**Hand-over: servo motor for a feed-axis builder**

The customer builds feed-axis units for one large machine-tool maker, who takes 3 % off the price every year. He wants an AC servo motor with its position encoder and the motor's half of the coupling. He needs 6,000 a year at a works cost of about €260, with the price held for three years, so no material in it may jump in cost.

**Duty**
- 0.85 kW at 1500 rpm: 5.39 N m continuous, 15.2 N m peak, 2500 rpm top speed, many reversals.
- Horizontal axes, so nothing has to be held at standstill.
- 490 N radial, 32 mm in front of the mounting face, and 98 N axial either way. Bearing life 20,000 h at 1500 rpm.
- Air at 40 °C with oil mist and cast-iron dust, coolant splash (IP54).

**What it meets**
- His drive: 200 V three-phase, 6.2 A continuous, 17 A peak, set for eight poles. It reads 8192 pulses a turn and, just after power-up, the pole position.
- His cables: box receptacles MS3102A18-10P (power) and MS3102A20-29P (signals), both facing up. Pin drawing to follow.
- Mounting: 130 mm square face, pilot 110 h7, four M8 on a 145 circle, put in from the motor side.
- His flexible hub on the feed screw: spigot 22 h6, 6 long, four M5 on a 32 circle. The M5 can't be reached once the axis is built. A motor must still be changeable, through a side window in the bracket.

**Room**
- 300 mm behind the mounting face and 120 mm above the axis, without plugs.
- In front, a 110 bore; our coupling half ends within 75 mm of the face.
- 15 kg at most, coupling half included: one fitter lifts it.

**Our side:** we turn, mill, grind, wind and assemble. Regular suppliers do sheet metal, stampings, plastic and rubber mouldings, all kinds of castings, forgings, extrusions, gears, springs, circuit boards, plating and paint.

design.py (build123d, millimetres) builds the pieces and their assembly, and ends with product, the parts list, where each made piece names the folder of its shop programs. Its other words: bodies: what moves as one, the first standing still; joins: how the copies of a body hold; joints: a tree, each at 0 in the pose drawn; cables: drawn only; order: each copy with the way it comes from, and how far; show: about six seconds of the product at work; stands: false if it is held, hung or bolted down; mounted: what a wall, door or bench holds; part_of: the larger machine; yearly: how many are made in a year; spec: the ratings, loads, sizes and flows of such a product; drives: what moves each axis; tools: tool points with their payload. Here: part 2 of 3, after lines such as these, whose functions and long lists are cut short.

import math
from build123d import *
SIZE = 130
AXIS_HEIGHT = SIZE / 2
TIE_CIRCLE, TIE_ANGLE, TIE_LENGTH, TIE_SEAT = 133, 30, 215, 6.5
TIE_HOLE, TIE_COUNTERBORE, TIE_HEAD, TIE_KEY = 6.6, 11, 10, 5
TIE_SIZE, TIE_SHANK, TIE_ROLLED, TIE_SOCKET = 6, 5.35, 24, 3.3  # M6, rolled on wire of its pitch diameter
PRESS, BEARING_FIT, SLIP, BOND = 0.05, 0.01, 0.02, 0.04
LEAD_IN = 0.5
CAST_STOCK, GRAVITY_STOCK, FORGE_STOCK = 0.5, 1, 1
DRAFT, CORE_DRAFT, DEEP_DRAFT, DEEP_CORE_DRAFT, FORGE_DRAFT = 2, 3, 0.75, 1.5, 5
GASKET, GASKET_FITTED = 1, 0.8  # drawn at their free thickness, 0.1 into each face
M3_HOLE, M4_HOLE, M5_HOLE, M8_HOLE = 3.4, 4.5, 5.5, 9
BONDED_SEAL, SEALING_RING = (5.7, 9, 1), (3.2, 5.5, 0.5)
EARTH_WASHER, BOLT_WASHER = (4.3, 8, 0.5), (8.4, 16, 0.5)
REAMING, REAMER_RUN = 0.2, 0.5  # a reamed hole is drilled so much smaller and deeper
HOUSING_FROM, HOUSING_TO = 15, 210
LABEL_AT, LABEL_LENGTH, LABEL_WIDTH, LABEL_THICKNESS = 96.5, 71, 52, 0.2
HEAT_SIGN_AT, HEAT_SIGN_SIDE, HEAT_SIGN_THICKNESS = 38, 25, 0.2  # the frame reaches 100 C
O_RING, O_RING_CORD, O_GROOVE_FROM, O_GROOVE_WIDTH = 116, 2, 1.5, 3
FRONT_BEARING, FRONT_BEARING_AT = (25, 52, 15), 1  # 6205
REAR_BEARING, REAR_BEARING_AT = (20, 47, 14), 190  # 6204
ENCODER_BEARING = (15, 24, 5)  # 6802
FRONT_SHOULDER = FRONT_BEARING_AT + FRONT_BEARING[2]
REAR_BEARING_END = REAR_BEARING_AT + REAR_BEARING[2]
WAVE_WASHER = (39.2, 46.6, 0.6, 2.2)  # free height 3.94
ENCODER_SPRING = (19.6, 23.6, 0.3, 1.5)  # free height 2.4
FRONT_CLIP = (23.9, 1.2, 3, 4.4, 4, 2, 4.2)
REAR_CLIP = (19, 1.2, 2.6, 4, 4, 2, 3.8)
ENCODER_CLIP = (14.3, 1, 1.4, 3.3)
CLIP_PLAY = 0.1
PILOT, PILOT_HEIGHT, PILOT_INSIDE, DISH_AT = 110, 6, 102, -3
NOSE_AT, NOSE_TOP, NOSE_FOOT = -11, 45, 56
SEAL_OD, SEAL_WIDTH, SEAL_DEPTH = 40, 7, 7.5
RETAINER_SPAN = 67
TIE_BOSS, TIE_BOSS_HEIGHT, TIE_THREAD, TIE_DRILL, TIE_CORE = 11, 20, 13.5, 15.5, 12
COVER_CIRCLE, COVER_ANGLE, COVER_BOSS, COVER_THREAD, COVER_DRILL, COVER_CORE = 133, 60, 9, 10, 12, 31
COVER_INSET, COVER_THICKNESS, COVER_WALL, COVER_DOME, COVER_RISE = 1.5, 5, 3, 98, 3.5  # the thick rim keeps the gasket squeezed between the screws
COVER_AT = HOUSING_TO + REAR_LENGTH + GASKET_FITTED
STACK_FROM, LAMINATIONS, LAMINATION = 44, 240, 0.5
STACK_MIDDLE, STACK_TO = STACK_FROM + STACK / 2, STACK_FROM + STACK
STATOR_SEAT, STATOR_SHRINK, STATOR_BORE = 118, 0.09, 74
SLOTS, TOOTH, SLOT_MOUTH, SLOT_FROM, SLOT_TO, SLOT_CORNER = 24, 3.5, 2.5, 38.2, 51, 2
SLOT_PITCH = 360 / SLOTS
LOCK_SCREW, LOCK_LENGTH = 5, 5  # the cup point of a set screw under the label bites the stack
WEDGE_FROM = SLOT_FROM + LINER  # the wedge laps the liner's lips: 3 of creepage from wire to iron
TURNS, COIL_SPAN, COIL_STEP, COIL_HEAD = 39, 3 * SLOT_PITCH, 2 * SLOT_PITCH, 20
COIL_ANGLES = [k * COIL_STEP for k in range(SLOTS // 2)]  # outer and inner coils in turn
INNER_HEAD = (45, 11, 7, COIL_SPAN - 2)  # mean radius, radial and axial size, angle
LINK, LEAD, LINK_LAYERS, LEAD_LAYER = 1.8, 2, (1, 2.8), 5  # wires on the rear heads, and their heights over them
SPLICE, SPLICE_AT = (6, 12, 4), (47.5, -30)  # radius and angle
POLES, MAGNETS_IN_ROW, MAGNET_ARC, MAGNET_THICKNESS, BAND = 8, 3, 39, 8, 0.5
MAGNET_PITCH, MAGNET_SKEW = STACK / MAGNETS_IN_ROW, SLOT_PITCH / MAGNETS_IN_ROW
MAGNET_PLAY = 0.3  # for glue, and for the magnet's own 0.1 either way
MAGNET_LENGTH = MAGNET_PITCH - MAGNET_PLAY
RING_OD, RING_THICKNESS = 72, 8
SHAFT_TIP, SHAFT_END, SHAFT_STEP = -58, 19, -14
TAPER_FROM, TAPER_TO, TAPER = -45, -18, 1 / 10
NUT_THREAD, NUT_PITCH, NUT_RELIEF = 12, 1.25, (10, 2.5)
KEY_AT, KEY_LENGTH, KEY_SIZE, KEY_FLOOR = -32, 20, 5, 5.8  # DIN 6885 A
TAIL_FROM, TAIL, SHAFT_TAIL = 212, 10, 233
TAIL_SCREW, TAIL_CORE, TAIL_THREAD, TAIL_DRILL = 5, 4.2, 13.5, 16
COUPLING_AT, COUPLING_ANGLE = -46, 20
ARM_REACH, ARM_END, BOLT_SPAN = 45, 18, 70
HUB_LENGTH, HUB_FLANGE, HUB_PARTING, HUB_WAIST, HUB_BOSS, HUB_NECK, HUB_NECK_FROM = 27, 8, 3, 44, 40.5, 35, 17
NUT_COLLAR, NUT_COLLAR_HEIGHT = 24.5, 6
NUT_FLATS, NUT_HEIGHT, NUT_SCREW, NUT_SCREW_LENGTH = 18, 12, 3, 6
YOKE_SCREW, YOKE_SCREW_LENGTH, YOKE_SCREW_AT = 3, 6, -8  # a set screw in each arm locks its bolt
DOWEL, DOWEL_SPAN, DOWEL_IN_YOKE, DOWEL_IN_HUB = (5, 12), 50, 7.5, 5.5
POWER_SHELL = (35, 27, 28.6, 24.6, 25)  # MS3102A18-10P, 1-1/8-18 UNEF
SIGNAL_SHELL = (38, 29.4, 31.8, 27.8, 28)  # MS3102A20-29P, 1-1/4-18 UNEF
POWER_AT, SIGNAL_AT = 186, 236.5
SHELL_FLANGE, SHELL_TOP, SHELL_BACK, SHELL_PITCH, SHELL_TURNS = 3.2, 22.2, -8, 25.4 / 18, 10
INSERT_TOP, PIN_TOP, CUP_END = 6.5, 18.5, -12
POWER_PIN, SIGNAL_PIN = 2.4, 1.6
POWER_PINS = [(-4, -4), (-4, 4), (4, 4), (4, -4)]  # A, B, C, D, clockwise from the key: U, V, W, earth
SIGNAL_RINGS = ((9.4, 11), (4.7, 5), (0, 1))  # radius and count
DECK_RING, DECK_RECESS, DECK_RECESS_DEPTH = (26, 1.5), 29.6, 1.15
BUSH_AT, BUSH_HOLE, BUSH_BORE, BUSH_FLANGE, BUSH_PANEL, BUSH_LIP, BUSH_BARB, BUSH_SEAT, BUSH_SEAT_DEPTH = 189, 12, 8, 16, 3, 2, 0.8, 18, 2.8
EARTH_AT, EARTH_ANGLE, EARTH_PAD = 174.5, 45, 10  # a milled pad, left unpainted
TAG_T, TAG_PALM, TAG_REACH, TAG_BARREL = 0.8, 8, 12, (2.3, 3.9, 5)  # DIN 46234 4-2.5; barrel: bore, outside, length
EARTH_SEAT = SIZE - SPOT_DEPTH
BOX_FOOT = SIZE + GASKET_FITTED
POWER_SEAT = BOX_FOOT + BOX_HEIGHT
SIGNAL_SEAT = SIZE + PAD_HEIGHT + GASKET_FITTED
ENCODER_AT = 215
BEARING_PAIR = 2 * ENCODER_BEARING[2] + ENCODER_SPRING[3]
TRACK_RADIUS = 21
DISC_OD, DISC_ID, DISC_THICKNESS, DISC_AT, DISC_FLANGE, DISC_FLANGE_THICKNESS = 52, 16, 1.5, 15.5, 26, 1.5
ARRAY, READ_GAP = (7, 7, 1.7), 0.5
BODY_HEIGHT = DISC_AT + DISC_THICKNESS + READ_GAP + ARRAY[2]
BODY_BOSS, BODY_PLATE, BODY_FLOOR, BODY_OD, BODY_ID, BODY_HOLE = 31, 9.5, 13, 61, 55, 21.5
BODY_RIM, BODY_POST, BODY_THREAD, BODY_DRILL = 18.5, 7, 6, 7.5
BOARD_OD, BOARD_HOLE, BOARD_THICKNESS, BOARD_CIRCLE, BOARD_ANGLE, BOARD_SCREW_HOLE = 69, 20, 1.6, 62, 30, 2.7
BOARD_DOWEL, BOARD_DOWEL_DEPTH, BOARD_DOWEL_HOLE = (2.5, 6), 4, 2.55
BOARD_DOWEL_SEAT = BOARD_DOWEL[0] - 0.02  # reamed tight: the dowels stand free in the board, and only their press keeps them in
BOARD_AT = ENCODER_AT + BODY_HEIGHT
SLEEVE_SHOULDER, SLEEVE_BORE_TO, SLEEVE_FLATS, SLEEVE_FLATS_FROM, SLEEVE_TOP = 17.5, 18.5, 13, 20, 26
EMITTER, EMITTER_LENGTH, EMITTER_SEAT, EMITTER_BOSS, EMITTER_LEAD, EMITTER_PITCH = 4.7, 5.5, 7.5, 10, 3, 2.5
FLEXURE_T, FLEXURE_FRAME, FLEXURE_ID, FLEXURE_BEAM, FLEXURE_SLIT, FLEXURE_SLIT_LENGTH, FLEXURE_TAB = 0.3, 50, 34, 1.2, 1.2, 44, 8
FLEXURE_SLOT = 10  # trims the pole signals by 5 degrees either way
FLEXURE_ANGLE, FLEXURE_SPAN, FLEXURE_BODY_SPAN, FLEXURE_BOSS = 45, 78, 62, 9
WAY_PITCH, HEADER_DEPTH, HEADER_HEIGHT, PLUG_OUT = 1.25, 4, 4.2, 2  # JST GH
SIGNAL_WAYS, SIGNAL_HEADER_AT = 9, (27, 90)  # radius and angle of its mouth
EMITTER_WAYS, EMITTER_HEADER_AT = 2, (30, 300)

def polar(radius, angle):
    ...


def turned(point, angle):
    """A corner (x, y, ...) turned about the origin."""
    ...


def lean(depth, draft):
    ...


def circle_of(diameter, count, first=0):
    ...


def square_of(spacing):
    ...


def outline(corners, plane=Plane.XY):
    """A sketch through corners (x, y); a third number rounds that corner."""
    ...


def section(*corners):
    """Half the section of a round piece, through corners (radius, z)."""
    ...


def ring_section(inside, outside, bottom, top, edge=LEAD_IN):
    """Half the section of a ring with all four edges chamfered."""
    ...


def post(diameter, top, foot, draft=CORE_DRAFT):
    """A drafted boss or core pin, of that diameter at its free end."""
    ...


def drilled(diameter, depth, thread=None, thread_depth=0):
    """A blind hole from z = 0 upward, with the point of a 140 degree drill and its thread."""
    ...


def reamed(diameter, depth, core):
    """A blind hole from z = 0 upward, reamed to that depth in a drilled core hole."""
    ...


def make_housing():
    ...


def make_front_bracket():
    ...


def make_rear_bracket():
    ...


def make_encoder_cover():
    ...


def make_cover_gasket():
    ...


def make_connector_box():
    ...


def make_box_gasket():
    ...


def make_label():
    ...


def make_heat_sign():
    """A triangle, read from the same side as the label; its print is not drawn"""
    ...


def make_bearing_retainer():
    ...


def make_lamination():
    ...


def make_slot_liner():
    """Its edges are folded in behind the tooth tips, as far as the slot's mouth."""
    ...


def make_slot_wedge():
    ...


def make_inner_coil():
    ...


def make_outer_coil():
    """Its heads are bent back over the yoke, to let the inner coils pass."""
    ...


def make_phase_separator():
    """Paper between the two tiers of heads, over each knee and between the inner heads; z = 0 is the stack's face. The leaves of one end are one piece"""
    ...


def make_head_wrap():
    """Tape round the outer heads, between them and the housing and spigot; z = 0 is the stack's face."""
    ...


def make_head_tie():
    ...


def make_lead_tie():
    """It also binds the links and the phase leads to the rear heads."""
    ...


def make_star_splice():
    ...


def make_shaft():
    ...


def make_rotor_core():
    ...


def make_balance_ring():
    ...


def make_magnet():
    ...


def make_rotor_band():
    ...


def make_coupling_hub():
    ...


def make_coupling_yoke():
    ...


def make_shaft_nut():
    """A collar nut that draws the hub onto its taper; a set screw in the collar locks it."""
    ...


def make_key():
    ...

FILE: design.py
def encoder_body_casting():
    """As it leaves the die, parted at the front of its plate."""
    front, top, seat, seat_floor = -CAST_STOCK, BODY_HEIGHT + CAST_STOCK, ENCODER_BEARING[1] / 2 - CAST_STOCK, BEARING_PAIR - CAST_STOCK
    with BuildPart() as casting:
        revolve(section((seat, front), (BODY_BOSS / 2, front, 0.5), (BODY_BOSS / 2 + lean(BODY_PLATE, DRAFT), BODY_PLATE, 1.5), (BODY_OD / 2 + lean(BODY_RIM - BODY_PLATE, DRAFT), BODY_PLATE),
                        (BODY_OD / 2, BODY_RIM, 0.5), (BODY_ID / 2, BODY_RIM, 0.5), (BODY_ID / 2 - lean(BODY_RIM - BODY_FLOOR, CORE_DRAFT), BODY_FLOOR, 1), (BODY_HOLE / 2 - CAST_STOCK, BODY_FLOOR),
                        (BODY_HOLE / 2 - CAST_STOCK + 0.2, seat_floor), (seat - lean(seat_floor, CORE_DRAFT), seat_floor)), Axis.Z)
        with Locations(circle_of(BOARD_CIRCLE, 3, BOARD_ANGLE) + circle_of(BOARD_CIRCLE, 2)):
            add(post(BODY_POST, top, BODY_PLATE, DRAFT))
        with Locations(circle_of(FLEXURE_BODY_SPAN, 2, FLEXURE_ANGLE + 90)):
            add(post(BODY_POST, front, BODY_PLATE, DRAFT))
            add(post(BODY_POST, BODY_FLOOR + 1.5, BODY_PLATE, DRAFT))
        with Locations((0, -TRACK_RADIUS)):
            add(post(EMITTER_BOSS - 2, EMITTER_SEAT, BODY_PLATE + 1))
    return casting.part


def make_encoder_body():
    seat = (ENCODER_BEARING[1] + SLIP) / 2
    with BuildPart() as body:
        add(encoder_body_casting())
        split(bisect_by=Plane.XY, keep=Keep.TOP)
        split(bisect_by=Plane.XY.offset(BODY_HEIGHT), keep=Keep.BOTTOM)
        revolve(section((0, 0), (seat + LEAD_IN, 0), (seat, LEAD_IN), (seat, BEARING_PAIR), (BODY_HOLE / 2, BEARING_PAIR), (BODY_HOLE / 2, BODY_FLOOR), (0, BODY_FLOOR)), Axis.Z, mode=Mode.SUBTRACT)
        with Locations(circle_of(FLEXURE_BODY_SPAN, 2, FLEXURE_ANGLE + 90)):
            add(drilled(2.5, BODY_DRILL + 1, 3, BODY_THREAD + 1), mode=Mode.SUBTRACT)
        with Locations([Location((x, y, BODY_HEIGHT), (180, 0, 0)) for x, y in circle_of(BOARD_CIRCLE, 3, BOARD_ANGLE)]):
            add(drilled(2.05, BODY_DRILL, 2.5, BODY_THREAD), mode=Mode.SUBTRACT)
        with Locations([Location((x, y, BODY_HEIGHT), (180, 0, 0)) for x, y in circle_of(BOARD_CIRCLE, 2)]):
            add(reamed(BOARD_DOWEL_SEAT, BOARD_DOWEL_DEPTH, BOARD_DOWEL[0] - REAMING), mode=Mode.SUBTRACT)
        with Locations((0, -TRACK_RADIUS)):
            Hole((EMITTER + 0.1) / 2)
    return body.part


def encoder_hub_contour():
    """The hub's outside from front to rear, as (radius, height)."""
    seat, flange, e = (ENCODER_BEARING[0] - SLIP) / 2, DISC_AT - DISC_FLANGE_THICKNESS, 0.3
    front, disc = TAIL_FROM - ENCODER_AT, (DISC_ID - BOND) / 2
    return [(seat - e, front), (seat, front + e), (seat, BEARING_PAIR), (SLEEVE_SHOULDER / 2, BEARING_PAIR), (SLEEVE_SHOULDER / 2, flange), (DISC_FLANGE / 2, flange),
            (DISC_FLANGE / 2, DISC_AT), (disc, DISC_AT), (disc, SLEEVE_FLATS_FROM - e), (disc - e, SLEEVE_FLATS_FROM), (disc - e, SLEEVE_TOP - 1), (SLEEVE_FLATS / 2 - e, SLEEVE_TOP)]


def make_encoder_hub():
    bore, core, front, groove = TAIL / 2, (TAIL - REAMING) / 2, TAIL_FROM - ENCODER_AT, ENCODER_CLIP[0] / 2
    inside = [(M5_HOLE / 2, SLEEVE_TOP), (M5_HOLE / 2, SLEEVE_BORE_TO + REAMER_RUN), (core, SLEEVE_BORE_TO + REAMER_RUN), (core, SLEEVE_BORE_TO), (bore, SLEEVE_BORE_TO)]
    with BuildPart() as hub:
        revolve(section((bore, front + LEAD_IN), (bore + LEAD_IN, front), *encoder_hub_contour(), *inside), Axis.Z)
        revolve(section((groove, -ENCODER_CLIP[1]), (DISC_FLANGE, -ENCODER_CLIP[1]), (DISC_FLANGE, CLIP_PLAY), (groove, CLIP_PLAY)), Axis.Z, mode=Mode.SUBTRACT)
        with BuildSketch(Plane.XY.offset(SLEEVE_FLATS_FROM)):
            Circle(DISC_ID)
            RegularPolygon(SLEEVE_FLATS / 2, 6, major_radius=False, mode=Mode.SUBTRACT)
        extrude(amount=SLEEVE_TOP, mode=Mode.SUBTRACT)
    return hub.part


def flexure_corners():
    """A square with a tab in the middle of each side: slotted ones along x for the rear bracket, plain ones along y for the encoder's body."""
    edge, tab, head = FLEXURE_FRAME / 2 + FLEXURE_SLIT + FLEXURE_BEAM, FLEXURE_TAB / 2, FLEXURE_SLOT / 2 + 2.5
    near, far, short = FLEXURE_SPAN / 2 - tab, FLEXURE_SPAN / 2 + tab, FLEXURE_BODY_SPAN / 2 + tab
    quarter = [(far, head, 2), (near, head, 2), (near, tab, 1), (edge, tab, 1), (edge, edge, 2), (tab, edge, 1), (tab, short, 3)]
    half = quarter + [(-x, y, r) for x, y, r in quarter[::-1]]
    return half + [turned(c, 180) for c in half]


def make_flexure():
    """A gimbal: a slit frees a thin beam along each side of a stiff frame, and each tab hangs on the middle of a beam. It gives radially with 60 N/mm and stays stiff in torsion."""
    with BuildPart() as flexure:
        extrude(outline(flexure_corners()), FLEXURE_T)
        with BuildSketch():
            Circle(FLEXURE_ID / 2)
            with PolarLocations((FLEXURE_FRAME + FLEXURE_SLIT) / 2, 4):
                SlotOverall(FLEXURE_SLIT_LENGTH, FLEXURE_SLIT, rotation=90)
            with Locations(circle_of(FLEXURE_BODY_SPAN, 2, 90)):
                Circle(M3_HOLE / 2)
            with Locations(circle_of(FLEXURE_SPAN, 2)):
                SlotOverall(FLEXURE_SLOT, M3_HOLE, rotation=90)
        extrude(amount=FLEXURE_T, mode=Mode.SUBTRACT)
    return flexure.part


def make_encoder_board():
    with BuildPart() as board:
        with BuildSketch():
            Circle(BOARD_OD / 2)
            Circle(BOARD_HOLE / 2, mode=Mode.SUBTRACT)
            with Locations(circle_of(BOARD_CIRCLE, 3, BOARD_ANGLE)):
                Circle(BOARD_SCREW_HOLE / 2, mode=Mode.SUBTRACT)
            with Locations(circle_of(BOARD_CIRCLE, 2)):
                Circle(BOARD_DOWEL_HOLE / 2, mode=Mode.SUBTRACT)
        extrude(amount=BOARD_THICKNESS)
    return board.part


def make_code_disc():
    """Its lines are not drawn"""
    with BuildPart() as disc:
        revolve(ring_section(DISC_ID, DISC_OD, 0, DISC_THICKNESS, 0.2), Axis.Z)
    return disc.part


def make_photodiode_array():
    with BuildPart() as array:
        Box(*ARRAY, align=(Align.CENTER, Align.CENTER, Align.MAX))
    return array.part


def make_emitter():
    can = EMITTER / 2
    with BuildPart() as emitter:
        revolve(section((0, -0.3), (can + 0.35, -0.3), (can + 0.35, 0), (can, 0), (can, EMITTER_LENGTH, 2), (0, EMITTER_LENGTH)), Axis.Z)
        with BuildSketch():
            with Locations(circle_of(EMITTER_PITCH, 2)):
                Circle(0.25)
        extrude(amount=-EMITTER_LEAD)
    return emitter.part


def header(ways):
    """A side-entry socket; its mouth lies on x = 0 and faces +x."""
    width = (ways - 1) * WAY_PITCH + 4.5
    with BuildPart() as socket:
        Box(HEADER_DEPTH, width, HEADER_HEIGHT, align=(Align.MAX, Align.CENTER, Align.MIN))
        with Locations((0, 0, 0.6)):
            Box(HEADER_DEPTH - 0.8, width - 1.6, HEADER_HEIGHT - 1.4, align=(Align.MAX, Align.CENTER, Align.MIN), mode=Mode.SUBTRACT)
        with Locations((0, 0, HEADER_HEIGHT)):
            Box(HEADER_DEPTH - 0.8, 1.6, 1, align=(Align.MAX, Align.CENTER, Align.MAX), mode=Mode.SUBTRACT)  # takes the plug's key
    return socket.part


def plug(ways):
    width = (ways - 1) * WAY_PITCH + 4.5
    with BuildPart() as housing:
        with Locations((PLUG_OUT, 0, 0.6)):
            Box(PLUG_OUT + HEADER_DEPTH - 0.8, width - 1.6, HEADER_HEIGHT - 1.4, align=(Align.MAX, Align.CENTER, Align.MIN))
            Box(PLUG_OUT + HEADER_DEPTH - 0.8, 1.6, HEADER_HEIGHT - 0.6, align=(Align.MAX, Align.CENTER, Align.MIN))
    return housing.part


def receptacle_flange(sizes, opening):
    with BuildSketch() as flange:
        RectangleRounded(sizes[0], sizes[0], 3.5)
        Circle(opening / 2, mode=Mode.SUBTRACT)
        with Locations(square_of(sizes[1])):
            Circle(3.2 / 2, mode=Mode.SUBTRACT)
    return flange.sketch


def receptacle_shell(sizes):
    """The flange stands on z = 0; the plug's nut screws onto the barrel, and a key inside turns the plug right."""
    thread, bore, back = (d / 2 for d in sizes[2:])
    root, first = thread - 0.7, SHELL_TOP - 2.5 - SHELL_TURNS * SHELL_PITCH
    # the thread's turns are plain rings
    crests = [(r, first + (k + f) * SHELL_PITCH) for k in range(SHELL_TURNS) for r, f in ((root, 0.1), (thread, 0.45), (thread, 0.65), (root, 1))]
    with BuildPart() as shell:
        extrude(receptacle_flange(sizes, sizes[3]), SHELL_FLANGE)
        revolve(section((back - 1.5, SHELL_BACK), (back, SHELL_BACK), (back, 0), (root, 0), *crests, (root, SHELL_TOP - 0.4), (root - 0.4, SHELL_TOP), (bore, SHELL_TOP),
                        (bore, INSERT_TOP), (back - 1.5, INSERT_TOP)), Axis.Z)
        with Locations((0, -bore - 0.2, INSERT_TOP)):
            Box(2, 1.2, SHELL_TOP - INSERT_TOP - 1, align=(Align.CENTER, Align.MIN, Align.MIN))
    return shell.part


def receptacle_insert(sizes, pins, pin):
    with BuildPart() as insert:
        with BuildSketch(Plane.XY.offset(SHELL_BACK)):
            Circle(sizes[4] / 2 - 1.5)
            with Locations(pins):
                Circle(pin / 2, mode=Mode.SUBTRACT)
        extrude(amount=INSERT_TOP - SHELL_BACK)
    return insert.part


def contact_pin(diameter):
    """A round-nosed pin with a solder cup behind the insert."""
    r = diameter / 2
    with BuildPart() as pin:
        revolve(section((0, CUP_END + 3), (r, CUP_END + 3), (r, CUP_END), (r + 0.4, CUP_END), (r + 0.4, SHELL_BACK), (r, SHELL_BACK), (r, PIN_TOP, 0.9 * r), (0, PIN_TOP)), Axis.Z)
    return pin.part


def receptacle_gasket(sizes):
    with BuildPart() as gasket:
        extrude(receptacle_flange(sizes, sizes[4] + 0.5), GASKET)
    return gasket.part


def make_lead_bush():
    bore, hole, flange, bottom = BUSH_BORE / 2, BUSH_HOLE / 2, BUSH_FLANGE / 2, -BUSH_PANEL - BUSH_LIP
    with BuildPart() as bush:
        revolve(section((bore, bottom, 0.4), (hole - 0.5, bottom), (hole + BUSH_BARB, -BUSH_PANEL), (hole, -BUSH_PANEL), (hole, 0), (flange, 0), (flange, BUSH_LIP, 0.8), (bore, BUSH_LIP, 0.4)), Axis.Z)
    return bush.part


def make_earth_tag():
    """A crimp ring terminal; its wire leaves along +x."""
    bore, barrel, length = TAG_BARREL
    with BuildPart() as tag:
        with BuildSketch():
            Circle(TAG_PALM / 2)
            Rectangle(TAG_REACH - length + 1, barrel, align=(Align.MIN, Align.CENTER))
            Circle(4.3 / 2, mode=Mode.SUBTRACT)
        extrude(amount=TAG_T)
        with BuildSketch(Plane.YZ.offset(TAG_REACH)):
            with Locations((0, barrel / 2 + 0.05)):
                Circle(barrel / 2)
                Circle(bore / 2, mode=Mode.SUBTRACT)
        extrude(amount=-length)
    return tag.part


def ball_track(sizes, play):
    """The ring that the balls sweep."""
    bore, outside, width = sizes
    with BuildPart() as track:
        with Locations((0, 0, width / 2)):
            Torus((bore + outside) / 4, 0.145 * (outside - bore) + play)
    return track.part


def inner_ring(sizes):
    bore, outside, width = sizes
    with BuildPart() as ring:
        revolve(ring_section(bore, bore + 0.32 * (outside - bore), 0, width, 0.3), Axis.Z)
        add(ball_track(sizes, 0.02), mode=Mode.SUBTRACT)
    return ring.part


def outer_ring(sizes):
    """The balls and both shields, which lie a little below its faces, are one solid with it"""
    bore, outside, width = sizes
    a, b, c = (bore + 0.34 * (outside - bore)) / 2, (bore + 0.72 * (outside - bore)) / 2, outside / 2
    with BuildPart() as ring:
        revolve(section((a, 0.3), (b, 0.3), (b, 0), (c - 0.3, 0), (c, 0.3), (c, width - 0.3), (c - 0.3, width), (b, width), (b, width - 0.3), (a, width - 0.3)), Axis.Z)
        add(ball_track(sizes, 0))
    return ring.part


def circlip(sizes):
    groove, thickness, back, lug, wide, hole, gap = sizes
    inner, across = groove / 2, gap / 2 + wide / 2
    with BuildPart() as ring:
        with BuildSketch() as flat:
            with Locations((0, 0.2 * back)):
                Circle(inner + 0.8 * back)
            with Locations((-across, -0.6 * inner), (across, -0.6 * inner)):
                Rectangle(wide, inner + lug, align=(Align.CENTER, Align.MAX))
            Circle(inner + lug, mode=Mode.INTERSECT)
            Circle(inner, mode=Mode.SUBTRACT)
            Rectangle(gap, inner + 2 * lug, align=(Align.CENTER, Align.MAX), mode=Mode.SUBTRACT)
            fillet(flat.vertices(), 0.15 * back)
            down = math.sqrt((inner + lug - hole) ** 2 - across**2)
            with Locations((-across, -down), (across, -down)):
                Circle(hole / 2, mode=Mode.SUBTRACT)
        extrude(amount=thickness)
    return ring.part


def lugless_circlip(sizes):
    groove, thickness, wide, gap = sizes
    outer = groove / 2 + wide
    with BuildPart() as ring:
        with BuildSketch():
            Circle(outer)
            Circle(groove / 2, mode=Mode.SUBTRACT)
            Rectangle(gap, outer, align=(Align.CENTER, Align.MAX), mode=Mode.SUBTRACT)
        extrude(amount=thickness)
    return ring.part


def wave_washer(sizes):
    bore, outside, thickness, high = sizes
    wave = (high - thickness) / 2
    rims = [Edge.make_spline([(*polar(d / 2, a), wave + wave * math.cos(math.radians(3 * a))) for a in range(0, 360, 10)], periodic=True) for d in (bore, outside)]
    with BuildPart() as washer:
        extrude(Face.make_surface_from_curves(*rims), amount=thickness, dir=(0, 0, 1))
    return washer.part


def make_shaft_seal():
    """The air side lies on z = 0."""
    r, h, w = FRONT_BEARING[0] / 2, (SEAL_OD - FRONT_BEARING[0]) / 2, SEAL_WIDTH
    ring = [(0.93, 0), (1, 0.1), (1, 0.9), (0.93, 1), (0.76, 1), (0.72, 0.95), (0.72, 0.28)]
    lip = [(0.3, 0.28), (0.25, 0.42), (0.3, 0.56), (0.3, 0.76), (0.36, 0.8), (0.36, 0.88), (0.3, 0.95), (0.23, 0.95), (0, 0.72), (0.205, 0.28), (0.22, 0)]
    with BuildPart() as seal:
        revolve(section(*[(r + a * h, b * w) for a, b in ring], *[(r + a * w, b * w) for a, b in lip]), Axis.Z)
        with Locations((0, 0, 0.66 * w)):
            Torus(r + 0.34 * w, 0.07 * w)  # garter spring
    return seal.part


def o_ring_of(bore, cord):
    with BuildPart() as ring:
        Torus((bore + cord) / 2, cord / 2)
    return ring.part


def dowel_pin(d, length):
    r, e = d / 2, d / 10
    with BuildPart() as pin:
        revolve(section((0, 0), (r - e, 0), (r, e), (r, length - e), (r - e, length), (0, length)), Axis.Z)
    return pin.part


def shank(d, length):
    return [(0, -length), (0.38 * d, -length), (d / 2, 0.12 * d - length), (d / 2, 0)]


def socket_screw(d, length, head, key):
    with BuildPart() as screw:
        revolve(section(*shank(d, length), (head / 2, 0), (head / 2, 0.9 * d), (0.45 * head, d), (0, d)), Axis.Z)
        with BuildSketch(Plane.XY.offset(d)):
            RegularPolygon(key / 2, 6, major_radius=False)
        extrude(amount=-0.55 * d, mode=Mode.SUBTRACT)
    return screw.part


def set_screw(d, length):
    with BuildPart() as screw:
        revolve(section(*shank(d, length), (0, 0)), Axis.Z)
        with BuildSketch():
            RegularPolygon(d / 4, 6, major_radius=False)
        extrude(amount=-0.39 * length, mode=Mode.SUBTRACT)
    return screw.part


def washer(sizes):
    """Waves, teeth and sealing lips are drawn flat, as they lie when tight"""
    bore, outside, thickness = sizes
    with BuildPart() as ring:
        with BuildSketch():
            Circle(outside / 2)
            Circle(bore / 2, mode=Mode.SUBTRACT)
        extrude(amount=thickness)
    return ring.part


def tie_bolt_head():
    return [(TIE_SHANK / 2, 0), (TIE_HEAD / 2, 0), (TIE_HEAD / 2, TIE_SIZE - LEAD_IN), (TIE_HEAD / 2 - LEAD_IN, TIE_SIZE), (0, TIE_SIZE)]


def make_tie_bolt():
    crest, tip = TIE_SIZE / 2, -TIE_LENGTH
    with BuildPart() as bolt:
        revolve(section((0, tip), (crest, tip), (crest, tip + TIE_ROLLED), (TIE_SHANK / 2, tip + TIE_ROLLED), *tie_bolt_head()), Axis.Z)
        with BuildSketch(Plane.XY.offset(TIE_SIZE)):
            RegularPolygon(TIE_KEY / 2, 6, major_radius=False)
        extrude(amount=-TIE_SOCKET, mode=Mode.SUBTRACT)
    return bolt.part


def pan_screw(d, length, head, high):
    with BuildPart() as screw:
        revolve(section(*shank(d, length), (head / 2, 0), (head / 2, high, 0.55 * high), (0, high)), Axis.Z)
        with BuildSketch(Plane.XY.offset(high)):
            Rectangle(0.55 * head, 0.2 * d)
            Rectangle(0.2 * d, 0.55 * head)
        extrude(amount=-0.55 * high, mode=Mode.SUBTRACT)
    return screw.part


def hexagon(flats, high):
    corner, edge = flats / math.sqrt(3), 0.06 * flats
    with BuildPart() as prism:
        with BuildSketch():
            RegularPolygon(flats / 2, 6, major_radius=False)
        extrude(amount=high)
        revolve(section((0, 0), (flats / 2 - 0.05, 0), (corner + 0.05, edge), (corner + 0.05, high - edge), (flats / 2 - 0.05, high), (0, high)), Axis.Z, mode=Mode.INTERSECT)
    return prism.part


def make_coupling_bolt():
    with BuildPart() as bolt:
        add(hexagon(13, 5.3))
        revolve(section(*shank(8, 20), (0, 0)), Axis.Z)
    return bolt.part


def on_axis(station, angle=0, at=(0, 0), forward=False):
    """The place of a piece whose z lies along the shaft, turned about it; forward turns z toward the shaft's tip."""
    return Pos(station, 0, AXIS_HEIGHT) * Plane.YZ.location * Rot(Z=angle) * Pos(*at) * Rot(X=180 * forward)


SIGNAL_PINS = [p for radius, count in SIGNAL_RINGS for p in circle_of(2 * radius, count, 90)]
SLOT_ANGLES = [(k + 0.5) * SLOT_PITCH for k in range(SLOTS)]
TIE_ANGLES = [a + COIL_STEP / 2 for a in COIL_ANGLES]
MAGNET_PLACES = [(STACK_FROM + MAGNET_PLAY / 2 + n * MAGNET_PITCH, k * 360 / POLES + n * MAGNET_SKEW) for n in range(MAGNETS_IN_ROW) for k in range(POLES)]
NUT_ANGLE = COUPLING_ANGLE - 90
BOARD_TOP = BOARD_AT + BOARD_THICKNESS

if __name__ == "__main__":
    lamination, liner, wedge, inner_coil, outer_coil = make_lamination(), make_slot_liner(), make_slot_wedge(), make_inner_coil(), make_outer_coil()
    magnet, balance_ring, o_ring, coupling_bolt = make_magnet(), make_balance_ring(), o_ring_of(O_RING, O_RING_CORD), make_coupling_bolt()
    separator, head_wrap, head_tie, lead_tie = make_phase_separator(), make_head_wrap(), make_head_tie(), make_lead_tie()
    coupling_dowel, board_dowel, yoke_screw = dowel_pin(*DOWEL), dowel_pin(*BOARD_DOWEL), set_screw(YOKE_SCREW, YOKE_SCREW_LENGTH)
    encoder_inner, encoder_outer = inner_ring(ENCODER_BEARING), outer_ring(ENCODER_BEARING)
    power_pin, signal_pin = contact_pin(POWER_PIN), contact_pin(SIGNAL_PIN)
    tie_bolt, retainer_screw = make_tie_bolt(), socket_screw(5, 25, 8.5, 4)
    box_screw, receptacle_screw, flexure_screw = pan_screw(3, 30, 5.6, 2.4), pan_screw(3, 10, 5.6, 2.4), pan_screw(3, 6, 5.6, 2.4)
    cover_screw, board_screw = pan_screw(4, 12, 8, 3.1), pan_screw(2.5, 6, 5, 2.1)
    bonded_seal, sealing_ring, bolt_washer = washer(BONDED_SEAL), washer(SEALING_RING), washer(BOLT_WASHER)
    stack_faces = (on_axis(STACK_FROM, forward=True), on_axis(STACK_TO))
    encoder_bearings = (on_axis(ENCODER_AT), on_axis(ENCODER_AT + BEARING_PAIR - ENCODER_BEARING[2]))
    yoke_screw_top = Location((BOLT_SPAN / 2, -8 / 2 - YOKE_SCREW_LENGTH, YOKE_SCREW_AT), (90, 0, 0))
    nut = on_axis(COUPLING_AT, NUT_ANGLE, forward=True)
    power, signal = Pos(POWER_AT, 0, POWER_SEAT), Pos(SIGNAL_AT, 0, SIGNAL_SEAT)
    signal_port = on_axis(BOARD_TOP, SIGNAL_HEADER_AT[1], (SIGNAL_HEADER_AT[0], 0))
    emitter_port = on_axis(BOARD_TOP, EMITTER_HEADER_AT[1], (EMITTER_HEADER_AT[0], 0))
    groove, squeeze = O_GROOVE_FROM + O_GROOVE_WIDTH / 2, (GASKET - GASKET_FITTED) / 2
    assembly = Compound(children=[
        on_axis(HOUSING_FROM) * make_housing(),  # Housing-1
        on_axis(0) * make_front_bracket(),  # Front bracket-1
        on_axis(HOUSING_TO) * make_rear_bracket(),  # Rear bracket-1
        on_axis(COVER_AT) * make_encoder_cover(),  # Encoder cover-1
        on_axis(COVER_AT - GASKET + squeeze) * make_cover_gasket(),  # Cover gasket-1
        *[on_axis(COVER_AT + COVER_THICKNESS, at=p) * cover_screw for p in circle_of(COVER_CIRCLE, 4, COVER_ANGLE)],  # Cover screw
        *[on_axis(TIE_SEAT, at=p, forward=True) * tie_bolt for p in circle_of(TIE_CIRCLE, 4, TIE_ANGLE)],  # Tie bolt
        *[on_axis(x) * o_ring for x in (HOUSING_FROM + groove, HOUSING_TO - groove)],  # O-ring
        Pos(STACK_MIDDLE, 0, AXIS_HEIGHT + (STATOR_SEAT + STATOR_SHRINK) / 2 + LOCK_LENGTH) * set_screw(LOCK_SCREW, LOCK_LENGTH),  # Stator screw-1
        Pos(LABEL_AT, 0, SIZE) * make_label(),  # Label-1
        Pos(HEAT_SIGN_AT, 0, SIZE) * make_heat_sign(),  # Heat sign-1
        *[on_axis(STACK_FROM + k * LAMINATION) * lamination for k in range(LAMINATIONS)],  # Stator lamination
        *[on_axis(STACK_MIDDLE, a) * liner for a in SLOT_ANGLES],  # Slot liner
        *[on_axis(STACK_MIDDLE, a, (WEDGE_FROM, 0)) * Rot(Y=90) * wedge for a in SLOT_ANGLES],  # Slot wedge
        *[on_axis(STACK_MIDDLE, a) * outer_coil for a in COIL_ANGLES[0::2]],  # Outer coil
        *[on_axis(STACK_MIDDLE, a) * inner_coil for a in COIL_ANGLES[1::2]],  # Inner coil
        *[face * separator for face in stack_faces],  # Phase separator
        *[face * head_wrap for face in stack_faces],  # Head wrap
        *[on_axis(STACK_FROM, a, forward=True) * head_tie for a in TIE_ANGLES],  # Head tie
        *[on_axis(STACK_TO, a) * lead_tie for a in TIE_ANGLES],  # Lead tie
        on_axis(STACK_TO + COIL_HEAD, SPLICE_AT[1], (SPLICE_AT[0], 0)) * make_star_splice(),  # Star splice-1
        on_axis(0, COUPLING_ANGLE) * make_shaft(),  # Shaft-1
        on_axis(STACK_FROM) * make_rotor_core(),  # Rotor core-1
        *[on_axis(x) * balance_ring for x in (STACK_FROM - RING_THICKNESS, STACK_TO)],  # Balance ring
        *[on_axis(x, angle) * magnet for x, angle in MAGNET_PLACES],  # Rotor magnet
        on_axis(STACK_FROM) * make_rotor_band(),  # Rotor band-1
        on_axis(FRONT_BEARING_AT) * inner_ring(FRONT_BEARING),  # Front bearing inner-1
        on_axis(FRONT_BEARING_AT) * outer_ring(FRONT_BEARING),  # Front bearing outer-1
        on_axis(FRONT_BEARING_AT - FRONT_CLIP[1]) * circlip(FRONT_CLIP),  # Front circlip-1
        on_axis(FRONT_SHOULDER) * make_bearing_retainer(),  # Bearing retainer-1
        *[on_axis(DISH_AT, at=p, forward=True) * bonded_seal for p in circle_of(RETAINER_SPAN, 2)],  # Bonded seal
        *[on_axis(DISH_AT - BONDED_SEAL[2], at=p, forward=True) * retainer_screw for p in circle_of(RETAINER_SPAN, 2)],  # Retainer screw
        on_axis(NOSE_AT + SEAL_DEPTH - SEAL_WIDTH) * make_shaft_seal(),  # Shaft seal-1
        on_axis(REAR_BEARING_AT) * inner_ring(REAR_BEARING),  # Rear bearing inner-1
        on_axis(REAR_BEARING_AT) * outer_ring(REAR_BEARING),  # Rear bearing outer-1
        on_axis(REAR_BEARING_END) * circlip(REAR_CLIP),  # Rear circlip-1
        on_axis(REAR_BEARING_END) * wave_washer(WAVE_WASHER),  # Wave washer-1
        on_axis(KEY_AT, COUPLING_ANGLE, (KEY_FLOOR, 0)) * Rot(Y=90) * make_key(),  # Key-1
        on_axis(COUPLING_AT, COUPLING_ANGLE) * make_coupling_hub(),  # Coupling hub-1
        nut * make_shaft_nut(),  # Shaft nut-1
        nut * Location((NUT_THREAD / 2 + NUT_SCREW_LENGTH, 0, NUT_COLLAR_HEIGHT / 2), (0, 90, 0)) * set_screw(NUT_SCREW, NUT_SCREW_LENGTH),  # Nut screw-1
        on_axis(COUPLING_AT, COUPLING_ANGLE) * make_coupling_yoke(),  # Coupling yoke-1
        *[on_axis(COUPLING_AT - DOWEL_IN_YOKE, COUPLING_ANGLE, p) * coupling_dowel for p in circle_of(DOWEL_SPAN, 2)],  # Coupling dowel
        *[on_axis(COUPLING_AT, COUPLING_ANGLE + a) * yoke_screw_top * yoke_screw for a in (0, 180)],  # Yoke screw
        *[on_axis(COUPLING_AT + HUB_FLANGE, COUPLING_ANGLE, p) * bolt_washer for p in circle_of(BOLT_SPAN, 2)],  # Coupling washer
        *[on_axis(COUPLING_AT + HUB_FLANGE + BOLT_WASHER[2], COUPLING_ANGLE, p) * Rot(Z=20) * coupling_bolt for p in circle_of(BOLT_SPAN, 2)],  # Coupling bolt
        Pos(BUSH_AT, 0, SIZE - BUSH_SEAT_DEPTH) * make_lead_bush(),  # Lead bush-1
        Location((EARTH_AT, 0, EARTH_SEAT), (0, 0, EARTH_ANGLE)) * make_earth_tag(),  # Earth tag-1
        Pos(EARTH_AT, 0, EARTH_SEAT + TAG_T) * washer(EARTH_WASHER),  # Earth washer-1
        Pos(EARTH_AT, 0, EARTH_SEAT + TAG_T + EARTH_WASHER[2]) * pan_screw(4, 6, 8, 3.1),  # Earth screw-1
        Pos(POWER_AT, 0, SIZE - squeeze) * make_box_gasket(),  # Box gasket-1
        Pos(POWER_AT, 0, BOX_FOOT) * make_connector_box(),  # Connector box-1
        power * Pos(Z=-DECK_RECESS_DEPTH / 2) * o_ring_of(*DECK_RING),  # Power gasket-1
        power * receptacle_shell(POWER_SHELL),  # Power receptacle shell-1
        power * receptacle_insert(POWER_SHELL, POWER_PINS, POWER_PIN),  # Power receptacle insert-1
        *[power * Pos(x, y) * power_pin for x, y in POWER_PINS],  # Power receptacle pin
        *[power * Pos(x, y, SHELL_FLANGE) * sealing_ring for x, y in square_of(POWER_SHELL[1])],  # Sealing ring
        *[power * Pos(x, y, SHELL_FLANGE + SEALING_RING[2]) * box_screw for x, y in square_of(POWER_SHELL[1])],  # Box screw
        signal * Pos(Z=squeeze - GASKET) * receptacle_gasket(SIGNAL_SHELL),  # Signal gasket-1
        signal * receptacle_shell(SIGNAL_SHELL),  # Signal receptacle shell-1
        signal * receptacle_insert(SIGNAL_SHELL, SIGNAL_PINS, SIGNAL_PIN),  # Signal receptacle insert-1
        *[signal * Pos(x, y) * signal_pin for x, y in SIGNAL_PINS],  # Signal receptacle pin
        *[signal * Pos(x, y, SHELL_FLANGE) * sealing_ring for x, y in square_of(SIGNAL_SHELL[1])],  # Sealing ring
        *[signal * Pos(x, y, SHELL_FLANGE + SEALING_RING[2]) * receptacle_screw for x, y in square_of(SIGNAL_SHELL[1])],  # Receptacle screw
        on_axis(ENCODER_AT) * make_encoder_body(),  # Encoder body-1
        on_axis(ENCODER_AT) * make_encoder_hub(),  # Encoder hub-1
        *[place * encoder_inner for place in encoder_bearings],  # Encoder bearing inner
        *[place * encoder_outer for place in encoder_bearings],  # Encoder bearing outer
        on_axis(ENCODER_AT + ENCODER_BEARING[2]) * wave_washer(ENCODER_SPRING),  # Encoder spring-1
        on_axis(ENCODER_AT - ENCODER_CLIP[1]) * lugless_circlip(ENCODER_CLIP),  # Encoder circlip-1
        on_axis(ENCODER_AT + DISC_AT) * make_code_disc(),  # Code disc-1
        on_axis(ENCODER_AT + SLEEVE_TOP) * socket_screw(TAIL_SCREW, 20, 8.5, 4),  # Encoder screw-1
        on_axis(ENCODER_AT + EMITTER_SEAT, at=(0, -TRACK_RADIUS)) * make_emitter(),  # Emitter-1
        *[on_axis(BOARD_AT - BOARD_DOWEL_DEPTH, at=p) * board_dowel for p in circle_of(BOARD_CIRCLE, 2)],  # Board dowel
        on_axis(BOARD_AT) * make_encoder_board(),  # Encoder board-1

        on_axis(BOARD_AT, at=(0, -TRACK_RADIUS)) * make_photodiode_array(),  # Photodiode array-1
        *[on_axis(BOARD_TOP, at=p) * board_screw for p in circle_of(BOARD_CIRCLE, 3, BOARD_ANGLE)],  # Board screw
        signal_port * header(SIGNAL_WAYS),  # Signal header-1
        signal_port * plug(SIGNAL_WAYS),  # Signal plug-1
        emitter_port * header(EMITTER_WAYS),  # Emitter header-1
        emitter_port * plug(EMITTER_WAYS),  # Emitter plug-1
        on_axis(ENCODER_AT - FLEXURE_T, FLEXURE_ANGLE) * make_flexure(),  # Flexure-1
        *[on_axis(ENCODER_AT - FLEXURE_T, FLEXURE_ANGLE, p, True) * flexure_screw for p in circle_of(FLEXURE_BODY_SPAN, 2, 90)],  # Flexure screw
        *[on_axis(ENCODER_AT, FLEXURE_ANGLE, p) * flexure_screw for p in circle_of(FLEXURE_SPAN, 2)],  # Flexure screw
    ])


def copies(name, count, first=1):
    return [f"{name}-{k}" for k in range(first, first + count)]


def spot(station, radius, angle):
    y, z = polar(radius, angle)
    return [station, y, AXIS_HEIGHT + z]


def lead(d, colour, *points, upright=()):
    """A wire of the frame through points; at each it heads from the point before to the point after, or straight up."""
    ways = [Vector(0, 0, 1) if p in upright else Vector(*points[min(k + 1, len(points) - 1)]) - Vector(*points[max(k - 1, 0)]) for k, p in enumerate(points)]
    return {"d": d, "finish": f"{colour} plastic", "through": [["frame", list(p), list(w.normalized())] for p, w in zip(points, ways)]}


HEAD_FACE, COIL_END, OUTER_END = STACK_TO + COIL_HEAD, 18, 52.5
PHASE_COLOURS, PHASE_LANES = ("red", "white", "blue"), (42, 45.5, 49)
# A link's way from an outer and from an inner coil, as (radius, angle ahead of that coil)
LINK_WAYS = (((49.5, 30), (48.8, 45)), ((45, 30), (47, 45), (52, 60)))
# The slack of U, V, W and earth in the box, as (x, y, z) from the middle of its floor
SLACK = (
    ((3.5, -1.5, 7.5), (7.5, 4.5, 11.5), (7.5, 12, 9.5), (2.5, 15, 4), (-5, 11.5, 1.5), (-8.5, 4.5, 5)),
    ((6, -1, 7.5), (7.5, -6.5, 11.5), (5, -12.5, 11), (0, -14.5, 7), (-5, -10.5, 2.5), (-6, -2.5, 2.5)),
    ((1, 5.5, 7), (-7, 8, 11), (-13.5, 4, 11.5), (-14, -3.5, 9), (-8, -7, 5), (-0.5, -3, 3.5)),
    ((9.5, 9, 4), (13.5, -1.5, 5.5), (3, -14, 2.5), (-5, -14.5, 1.5), (-9, -7.5, 2.5), (-4.5, -2, 6)),
)
# Ways 1 to 9 of the signal plug: the letter of its cup, the wire's colour, and its bow at half height as (x, y) from the middle of the plug
SIGNAL_WIRES = (
    ("H", "red", (-2, 13)), ("G", "black", (7, 16)),  # 5 V, 0 V
    ("A", "blue", (3, 4)), ("B", "blue", (-4, 4)),  # A and its inverse
    ("C", "yellow", (-2, 4)), ("D", "yellow", (0, 3)),  # B and its inverse
    ("E", "white", (5, 4)), ("F", "white", (4, -5)),  # Z and its inverse
    ("J", "green", (8, -12)),  # frame
)


def coil_end(k, way):
    """Where the wire enters (way -1) or leaves (1) the rear head of coil k; the even coils are the outer ones."""
    return spot(HEAD_FACE, (OUTER_END, INNER_HEAD[0])[k % 2], k * COIL_STEP + way * COIL_END)


def slack_to_cup(n):
    """Round the box and up into solder cup n; this lets the receptacle be lifted for soldering."""
    x, y = POWER_PINS[n]
    return [[POWER_AT + u, v, SIZE + high] for u, v, high in SLACK[n]] + [[POWER_AT + x, y, POWER_SEAT + CUP_END]]


def phase_leads():
    """U, V and W from the first three coils, under the ties and straight out through the bush: all their slack lies in the box, and none near the rotor."""
    leads, seat, station = [], SIZE - BUSH_SEAT_DEPTH, HEAD_FACE + LEAD_LAYER
    for n, (colour, lane) in enumerate(zip(PHASE_COLOURS, PHASE_LANES)):
        tied, y = [spot(station, lane, a) for a in TIE_ANGLES[n:3]], (n - 1) * (LEAD + 0.8)
        bush = [[BUSH_AT, y, seat - BUSH_PANEL - BUSH_LIP], [BUSH_AT, y, seat + BUSH_LIP]]
        leads.append(lead(LEAD, colour, coil_end(n, -1), *tied, *bush, *slack_to_cup(n), upright=bush))
    return leads


def earth_lead():
    x, y = polar(TAG_REACH, EARTH_ANGLE)
    return lead(LEAD, "green", [EARTH_AT + x, y, EARTH_SEAT + TAG_BARREL[1] / 2], *slack_to_cup(3))


def coil_links():
    """Each phase runs through every third coil; the sleeved links lie in two layers under the ties."""
    return [lead(LINK, PHASE_COLOURS[k % 3], coil_end(k, 1), *[spot(HEAD_FACE + LINK_LAYERS[k % 2], radius, angle + ahead) for radius, ahead in LINK_WAYS[k % 2]], coil_end(k + 3, -1))
            for k, angle in enumerate(COIL_ANGLES[:-3])]


def star_leads():
    """From the last coil of each phase into the splice: U and V at one end of it, W at the other."""
    radius, angle = SPLICE_AT
    station, half = HEAD_FACE + SPLICE[2] / 2, math.degrees(SPLICE[1] / 2 / radius)
    ways = ([spot(HEAD_FACE + LINK_LAYERS[1], radius - 3, angle - COIL_STEP), spot(HEAD_FACE + LINK_LAYERS[1], radius - 2, angle - COIL_END), spot(station, radius - 1, angle - half)], [spot(station, radius + 1.5, angle - half)], [spot(station, radius, angle + half)])
    return [lead(LINK, colour, coil_end(k, 1), *way) for k, colour, way in zip(range(len(COIL_ANGLES))[-3:], PHASE_COLOURS, ways)]


def signal_leads():
    """Nine wires from the board's plug to the receptacle's outer ring of cups, which is lettered clockwise from the key; they are bowed for slack."""
    x, top, bottom = BOARD_TOP + HEADER_HEIGHT / 2, AXIS_HEIGHT + SIGNAL_HEADER_AT[0] + PLUG_OUT, SIGNAL_SEAT + CUP_END
    cups = dict(zip("ABCDEFGHJKL", sorted(SIGNAL_PINS[:SIGNAL_RINGS[0][1]], key=lambda p: math.atan2(*p))))
    leads = []
    for n, (letter, colour, bow) in enumerate(SIGNAL_WIRES):
        u, v = cups[letter]
        way, cup = [x, ((SIGNAL_WAYS - 1) / 2 - n) * WAY_PITCH, top], [SIGNAL_AT + u, v, bottom]
        leads.append(lead(1, colour, way, [x + bow[0], bow[1], (top + bottom) / 2], cup, upright=(way, cup)))
    return leads


def emitter_leads():
    """Two wires from the emitter's legs round the rim of the body to their plug."""
    mouth, angle, leg = EMITTER_HEADER_AT[0] + PLUG_OUT, EMITTER_HEADER_AT[1], ENCODER_AT + EMITTER_SEAT - EMITTER_LEAD
    plug_at = BOARD_TOP + HEADER_HEIGHT / 2
    return [lead(0.8, colour, [leg, way * EMITTER_PITCH / 2, AXIS_HEIGHT - TRACK_RADIUS], spot(leg - 0.5, 29, 274 + 2 * way), spot(leg + 2, 38, 283 + 1.5 * way),
                 spot(BOARD_AT - 2, 41, angle - 5 + way), spot(plug_at, mouth + 4, angle + way), spot(plug_at, mouth, angle + way))
            for colour, way in (("red", -1), ("black", 1))]


def put(names, way=None, travel=0, **more):
    return {"put": [names] if isinstance(names, str) else names, **({"from": way, "travel": travel} if way else {}), **more}


def made(folder, material, finish, **more):
    return {"folder": folder, "material": material, "finish": finish, **more}


def bought(name, material, finish, grams, **more):
    return {"bought": name, "material": material, "finish": finish, "grams": grams, **more}


def thread(male, d, pitch, start, end):
    return {"male": male, "d": d, "pitch": pitch, "from": list(start), "to": list(end)}


def tapped(d, pitch, places, start, end):
    return [thread(False, d, pitch, (x, y, start), (x, y, end)) for x, y in places]


FRONT, REAR, ABOVE = [-1, 0, 0], [1, 0, 0], [0, 0, 1]
STACK_COPIES, MAGNET_COPIES = copies("Stator lamination", LAMINATIONS), copies("Rotor magnet", POLES * MAGNETS_IN_ROW)
COIL_COPIES = [f"{('Outer', 'Inner')[k % 2]} coil-{k // 2 + 1}" for k in range(SLOTS // 2)]
POWER_UNIT = ["Power receptacle shell-1", "Power receptacle insert-1", *copies("Power receptacle pin", len(POWER_PINS))]
SIGNAL_UNIT = ["Signal receptacle shell-1", "Signal receptacle insert-1", *copies("Signal receptacle pin", len(SIGNAL_PINS))]
BLACK, YELLOW_ZINC, DARK_NICKEL = "#25282b paint", "#d8c48c zinc steel", "#6b6a62 nickel"
POWER_NAME = "box receptacle MS3102A18-10P, 4 pins, 500 V, 23 A"
SIGNAL_NAME = "box receptacle MS3102A20-29P, 17 pins, 13 A"
COIL_NAME = f"enamelled copper wire 0.85 mm, class F, two in hand, for a stator coil of {TURNS} turns, 6.2 A"
LACING_NAME = "braided glass lacing tape 3 x 0.4, class F"

product = {
    "name": "AC servo motor 0.85 kW, 130 mm flange",
    "yearly": 6000,
    "pieces": {
        "Housing": made("housing", "aluminium 6063-T6", BLACK),
        "Front bracket": made("front_bracket", "aluminium A356", "aluminium"),
        "Rear bracket": made("rear_bracket", "aluminium A380", BLACK, threads=tapped(TIE_SIZE, 1, circle_of(TIE_CIRCLE, 4, TIE_ANGLE), 0, TIE_THREAD)),
        "Encoder cover": made("encoder_cover", "aluminium A380", BLACK),
        "Cover gasket": made("cover_gasket", "rubber NBR", "black rubber"),
        "Cover screw": {"bought": "ISO7045 M4x12", "finish": "blackened steel"},
        "Tie bolt": made("tie_bolt", "bolt steel 23MnB4", "blackened steel", threads=[thread(True, TIE_SIZE, 1, (0, 0, -TIE_LENGTH), (0, 0, TIE_ROLLED - TIE_LENGTH))]),
        "O-ring": {"bought": f"ORING {O_RING}x{O_RING_CORD}", "material": "rubber NBR"},
        "Label": made("label", "PET", "#f0eed8 plastic"),
        "Heat sign": bought(f"self-adhesive warning sign, hot surface, ISO 7010 W017, {HEAT_SIGN_SIDE} mm side, polyester film", "PET", "yellow plastic", 0.07),
        "Stator lamination": made("stator_lamination", "electrical steel M400-50A", "steel"),
        "Stator screw": {"bought": f"ISO4026 M{LOCK_SCREW}x{LOCK_LENGTH}"},
        "Slot liner": bought("slot liner, aramid paper 0.25 mm, class F", "aramid paper", "#e8dcb0 plastic", 0.9, flexible=True),
        "Slot wedge": made("slot_wedge", "card", "#e8e0c8 plastic"),
        "Outer coil": bought(COIL_NAME + ", heads bent back", "copper", "copper", 151),
        "Inner coil": bought(COIL_NAME + ", straight heads", "copper", "copper", 151),
        "Phase separator": bought("phase insulation, aramid paper 0.25 mm, class F", "aramid paper", "#e8dcb0 plastic", 1.7, flexible=True),
        "Head wrap": bought("woven glass insulating tape 20 x 0.25, class F", "glass fibre", "#f0ead8 plastic", 2, flexible=True),
        "Head tie": bought(LACING_NAME + ", 60 long", "glass fibre", "white plastic", 0.1, flexible=True),
        "Lead tie": bought(LACING_NAME + ", 70 long", "glass fibre", "white plastic", 0.12, flexible=True),
        "Star splice": bought("insulated crimp splice terminal, 3 x 1.5 mm2, 20 A", "copper, tinned", "white plastic", 1),
        "Shaft": made("shaft", "steel C45", "steel", threads=[
            thread(True, NUT_THREAD, NUT_PITCH, (0, 0, SHAFT_TIP), (0, 0, TAPER_FROM - NUT_RELIEF[1])),
            thread(False, TAIL_SCREW, 0.8, (0, 0, SHAFT_TAIL), (0, 0, SHAFT_TAIL - TAIL_THREAD))]),
        "Rotor core": made("rotor_core", "steel C45", "steel"),
        "Balance ring": made("balance_ring", "brass C360", "brass"),
        "Rotor magnet": bought(f"ferrite arc magnet Y33BH, 0.41 T, 280 kA/m, R28 x R36 x {MAGNET_LENGTH}, 39 degrees", "ferrite", "#38383a plastic", 34),
        # the tape is bought and wound wet in place; it is drawn as the cured sleeve
        "Rotor band": bought("glass-fibre banding tape with epoxy resin, 0.5 mm wound", "glass fibre", "#c9b56a plastic", 25),
        "Front bearing inner": {"bought": "BEARING 6205"},
        "Front bearing outer": {"bought": "BEARING 6205"},
        "Front circlip": bought("shaft circlip DIN 471 25 x 1.2, groove 23.9 x 1.3", "spring steel", "blackened spring steel", 1.8),
        "Bearing retainer": made("bearing_retainer", "mild steel S235", "zinc steel"),
        "Bonded seal": bought("bonded seal M5, 5.7 x 9 x 1, nitrile", "steel with a nitrile lip", "blackened steel", 0.3),
        "Retainer screw": {"bought": "ISO4762 M5x25", "finish": "blackened steel"},
        "Shaft seal": bought("rotary shaft seal 25 x 40 x 7, type A, nbr", "rubber", "black rubber", 11.8),
        "Rear bearing inner": {"bought": "BEARING 6204"},
        "Rear bearing outer": {"bought": "BEARING 6204"},
        "Rear circlip": bought("shaft circlip DIN 471 20 x 1.2, groove 19 x 1.3", "spring steel", "blackened spring steel", 1.3),
        "Wave washer": bought("wave spring washer for bearing 6204, 46.6 x 39.2 x 0.6, 90 N", "spring steel", "bright steel", 2.3, flexible=True),
        "Key": bought("parallel key DIN6885 A 5 x 5 x 20, steel C45", "steel C45", "bright steel", 3.7),
        "Coupling hub": made("coupling_hub", "steel C45", "zinc steel"),
        "Shaft nut": made("shaft_nut", "steel C45", "blackened steel", threads=[
            thread(False, NUT_THREAD, NUT_PITCH, (0, 0, 0), (0, 0, NUT_HEIGHT)),
            thread(False, NUT_SCREW, 0.5, (NUT_COLLAR / 2, 0, NUT_COLLAR_HEIGHT / 2), (NUT_THREAD / 2, 0, NUT_COLLAR_HEIGHT / 2))]),
        "Nut screw": {"bought": f"ISO4026 M{NUT_SCREW}x{NUT_SCREW_LENGTH}", "finish": "blackened steel"},
        "Coupling yoke": made("coupling_yoke", "steel C45", YELLOW_ZINC),
        "Coupling dowel": {"bought": f"ISO2338 {DOWEL[0]}x{DOWEL[1]}"},
        "Yoke screw": {"bought": f"ISO4026 M{YOKE_SCREW}x{YOKE_SCREW_LENGTH}", "finish": "blackened steel"},
        "Coupling washer": {"bought": "DIN137 M8", "finish": YELLOW_ZINC},
        "Coupling bolt": {"bought": "ISO4017 M8x20", "finish": YELLOW_ZINC},
        "Lead bush": bought("push-in rubber grommet with a conical lip, for a 12 mm hole, 12 x 8, 3 mm panel", "rubber EPDM", "black rubber", 0.8, flexible=True),
        "Earth tag": bought("bare crimp ring terminal DIN 46234 4-2.5, M4, 1 to 2.5 mm2", "copper, tinned", "tin", 0.7),
        "Earth washer": bought("serrated lock washer DIN 6798 A 4.3 x 8 x 0.5, for M4", "spring steel", "zinc steel", 0.15),
        "Earth screw": {"bought": "ISO7045 M4x6"},
        "Box gasket": made("box_gasket", "rubber NBR", "black rubber"),
        "Connector box": made("connector_box", "aluminium A380", BLACK),
        "Power gasket": {"bought": f"ORING {DECK_RING[0]}x{DECK_RING[1]}", "material": "rubber NBR"},
        "Power receptacle shell": bought(POWER_NAME, "aluminium, plated", DARK_NICKEL, 17),
        "Power receptacle insert": bought(POWER_NAME, "phenolic", "black plastic", 8),
        "Power receptacle pin": bought(POWER_NAME, "brass, silver plated", "silver", 1.2),
        "Sealing ring": bought("flat sealing ring 3.2 x 5.5 x 0.5, nickel-plated copper, for M3", "copper", DARK_NICKEL, 0.07),
        "Box screw": {"bought": "ISO7045 M3x30", "finish": DARK_NICKEL},
        "Signal gasket": bought("receptacle flange gasket, shell size 20, 1 mm", "rubber", "black rubber", 1),
        "Signal receptacle shell": bought(SIGNAL_NAME, "aluminium, plated", DARK_NICKEL, 20),
        "Signal receptacle insert": bought(SIGNAL_NAME, "phenolic", "black plastic", 10),
        "Signal receptacle pin": bought(SIGNAL_NAME, "brass, silver plated", "silver", 0.5),
        "Receptacle screw": {"bought": "ISO7045 M3x10", "finish": DARK_NICKEL},
        "Encoder body": made("encoder_body", "aluminium A380", "aluminium"),
        "Encoder hub": made("encoder_hub", "stainless steel 303", "stainless steel"),
        "Encoder bearing inner": {"bought": "BEARING 6802"},
        "Encoder bearing outer": {"bought": "BEARING 6802"},
        "Encoder spring": bought("wave spring washer for bearing 6802, 23.6 x 19.6 x 0.3, 25 N", "spring steel", "bright steel", 0.3, flexible=True),
        "Encoder circlip": bought("lugless shaft circlip 15 x 1, constant section 1.4 wide, groove 14.3 x 1.1", "spring steel", "blackened spring steel", 0.5),
        "Code disc": bought("code disc, chromium on glass, 52 x 16 x 1.5, 2048 lines with index and three pole tracks", "glass", "clear", 7.2),
        "Encoder screw": {"bought": f"ISO4762 M{TAIL_SCREW}x20"},
        "Emitter": bought("infrared emitter with collimating lens, TO-46, 870 nm, 1.5 V 35 mA, -40 to 125 C", "steel and glass", "gold", 0.3),
        "Encoder board": made("encoder_board", "FR4", "green"),
        "Photodiode array": bought("phased photodiode array with amplifiers, x4 interpolator and emitter control, 8192 pulses a turn, 1 MHz, 7 x 7, 5 V, -40 to 120 C",
                                   "silicon in clear epoxy", "black plastic", 0.2),
        "Board dowel": {"bought": f"ISO2338 {BOARD_DOWEL[0]}x{BOARD_DOWEL[1]}"},
        "Board screw": {"bought": "ISO7045 M2.5x6"},
        "Signal header": bought("header JST GH SM09B, 9 ways, 1 A", "PA9T", "white plastic", 0.4),
        "Signal plug": bought("keyed plug JST GHR-09V with crimp contacts, 1 A", "PBT", "#e8dcb0 plastic", 0.3),
        "Emitter header": bought("header JST GH SM02B, 2 ways, 1 A", "PA9T", "white plastic", 0.15),
        "Emitter plug": bought("keyed plug JST GHR-02V with crimp contacts, 1 A", "PBT", "#e8dcb0 plastic", 0.1),
        "Flexure": made("flexure", "stainless spring steel 301", "stainless steel", flexible=True),
        "Flexure screw": {"bought": "ISO7045 M3x6"},
    },
    "bodies": {
        "frame": ["Housing-1"],
        "rotor": ["Shaft-1", "Rotor core-1", *copies("Balance ring", 2), *MAGNET_COPIES, "Rotor band-1", "Front bearing inner-1", "Front circlip-1", "Rear bearing inner-1",
                  "Rear circlip-1", "Key-1", "Coupling hub-1", "Shaft nut-1", "Nut screw-1", "Coupling yoke-1", *copies("Coupling washer", 2), *copies("Coupling bolt", 2),
                  *copies("Coupling dowel", 2), *copies("Yoke screw", 2), "Encoder hub-1", *copies("Encoder bearing inner", 2), "Encoder circlip-1", "Code disc-1", "Encoder screw-1"],
    },
    # Tie bolts are tightened to 4 kN. They and every screw without a spring or lock washer are set with
    # anaerobic thread locker, which also seals the stator screw; these bonds are not listed
    "joins": [
        *[[a, b, "weld"] for a, b in zip(STACK_COPIES, STACK_COPIES[1:])],  # TIG seams along the six grooves
        *[[a, "Housing-1", "press"] for a in (STACK_COPIES[0], STACK_COPIES[-1])],
        [STACK_COPIES[LAMINATIONS // 3], "Housing-1", "glue"],
        *[[f"Slot liner-{k + 1}", STACK_COPIES[LAMINATIONS // 2], "glue"] for k in range(SLOTS)],
        *[[f"Slot {piece}-{(2 * k + side) % SLOTS + 1}", name, "glue"] for k, name in enumerate(COIL_COPIES) for side in (1, -2) for piece in ("liner", "wedge")],
        ["Star splice-1", COIL_COPIES[round(SPLICE_AT[1] / COIL_STEP)], "glue"],
        *[[name, "Outer coil-1", "glue"] for name in (*copies("Phase separator", 2), *copies("Head wrap", 2))],
        *[[name, wrap, "tie"] for ties, wrap in (("Head tie", "Head wrap-1"), ("Lead tie", "Head wrap-2")) for name in copies(ties, len(TIE_ANGLES))],
        *[[name, "Shaft-1", "press"] for name in ("Rotor core-1", *copies("Balance ring", 2), "Front bearing inner-1", "Rear bearing inner-1")],
        *[[name, "Rotor core-1", "glue"] for name in MAGNET_COPIES],  # bonded unmagnetised in a comb fixture; the rows are then magnetised north and south in turn
        *[["Rotor band-1", name, "glue"] for name in MAGNET_COPIES],
        *[[name, "Coupling yoke-1", "press"] for name in copies("Coupling dowel", 2)],
        *[[name, "Encoder body-1", "press"] for name in copies("Board dowel", 2)],
        ["Front circlip-1", "Shaft-1", "snap"],
        ["Rear circlip-1", "Shaft-1", "snap"],
        ["Encoder circlip-1", "Encoder hub-1", "snap"],
        ["Shaft seal-1", "Front bracket-1", "press"],
        ["Lead bush-1", "Housing-1", "snap"],
        ["Label-1", "Housing-1", "glue"],
        ["Heat sign-1", "Housing-1", "glue"],
        *[[name, "Encoder body-1", "glue"] for name in (*copies("Encoder bearing outer", 2), "Emitter-1")],
        *[[name, "Encoder hub-1", "glue"] for name in copies("Encoder bearing inner", 2)],  # bonded while the spring between the outer rings preloads the pair
        ["Code disc-1", "Encoder hub-1", "glue"],
        *[[name, "Encoder board-1", "solder"] for name in ("Photodiode array-1", "Signal header-1", "Emitter header-1")],
        ["Signal plug-1", "Signal header-1", "press"],
        ["Emitter plug-1", "Emitter header-1", "press"],
    ],
    "joints": [{"name": "shaft", "type": "hinge", "on": "frame", "moves": "rotor", "at": [0, 0, AXIS_HEIGHT], "axis": [1, 0, 0]}],
    "drives": [{"joint": "shaft", "by": [STACK_COPIES[LAMINATIONS // 2], "Rotor core-1"], "rated": 5.39, "peak": 15.2, "speed": 2500 * 6, "brake": False}],
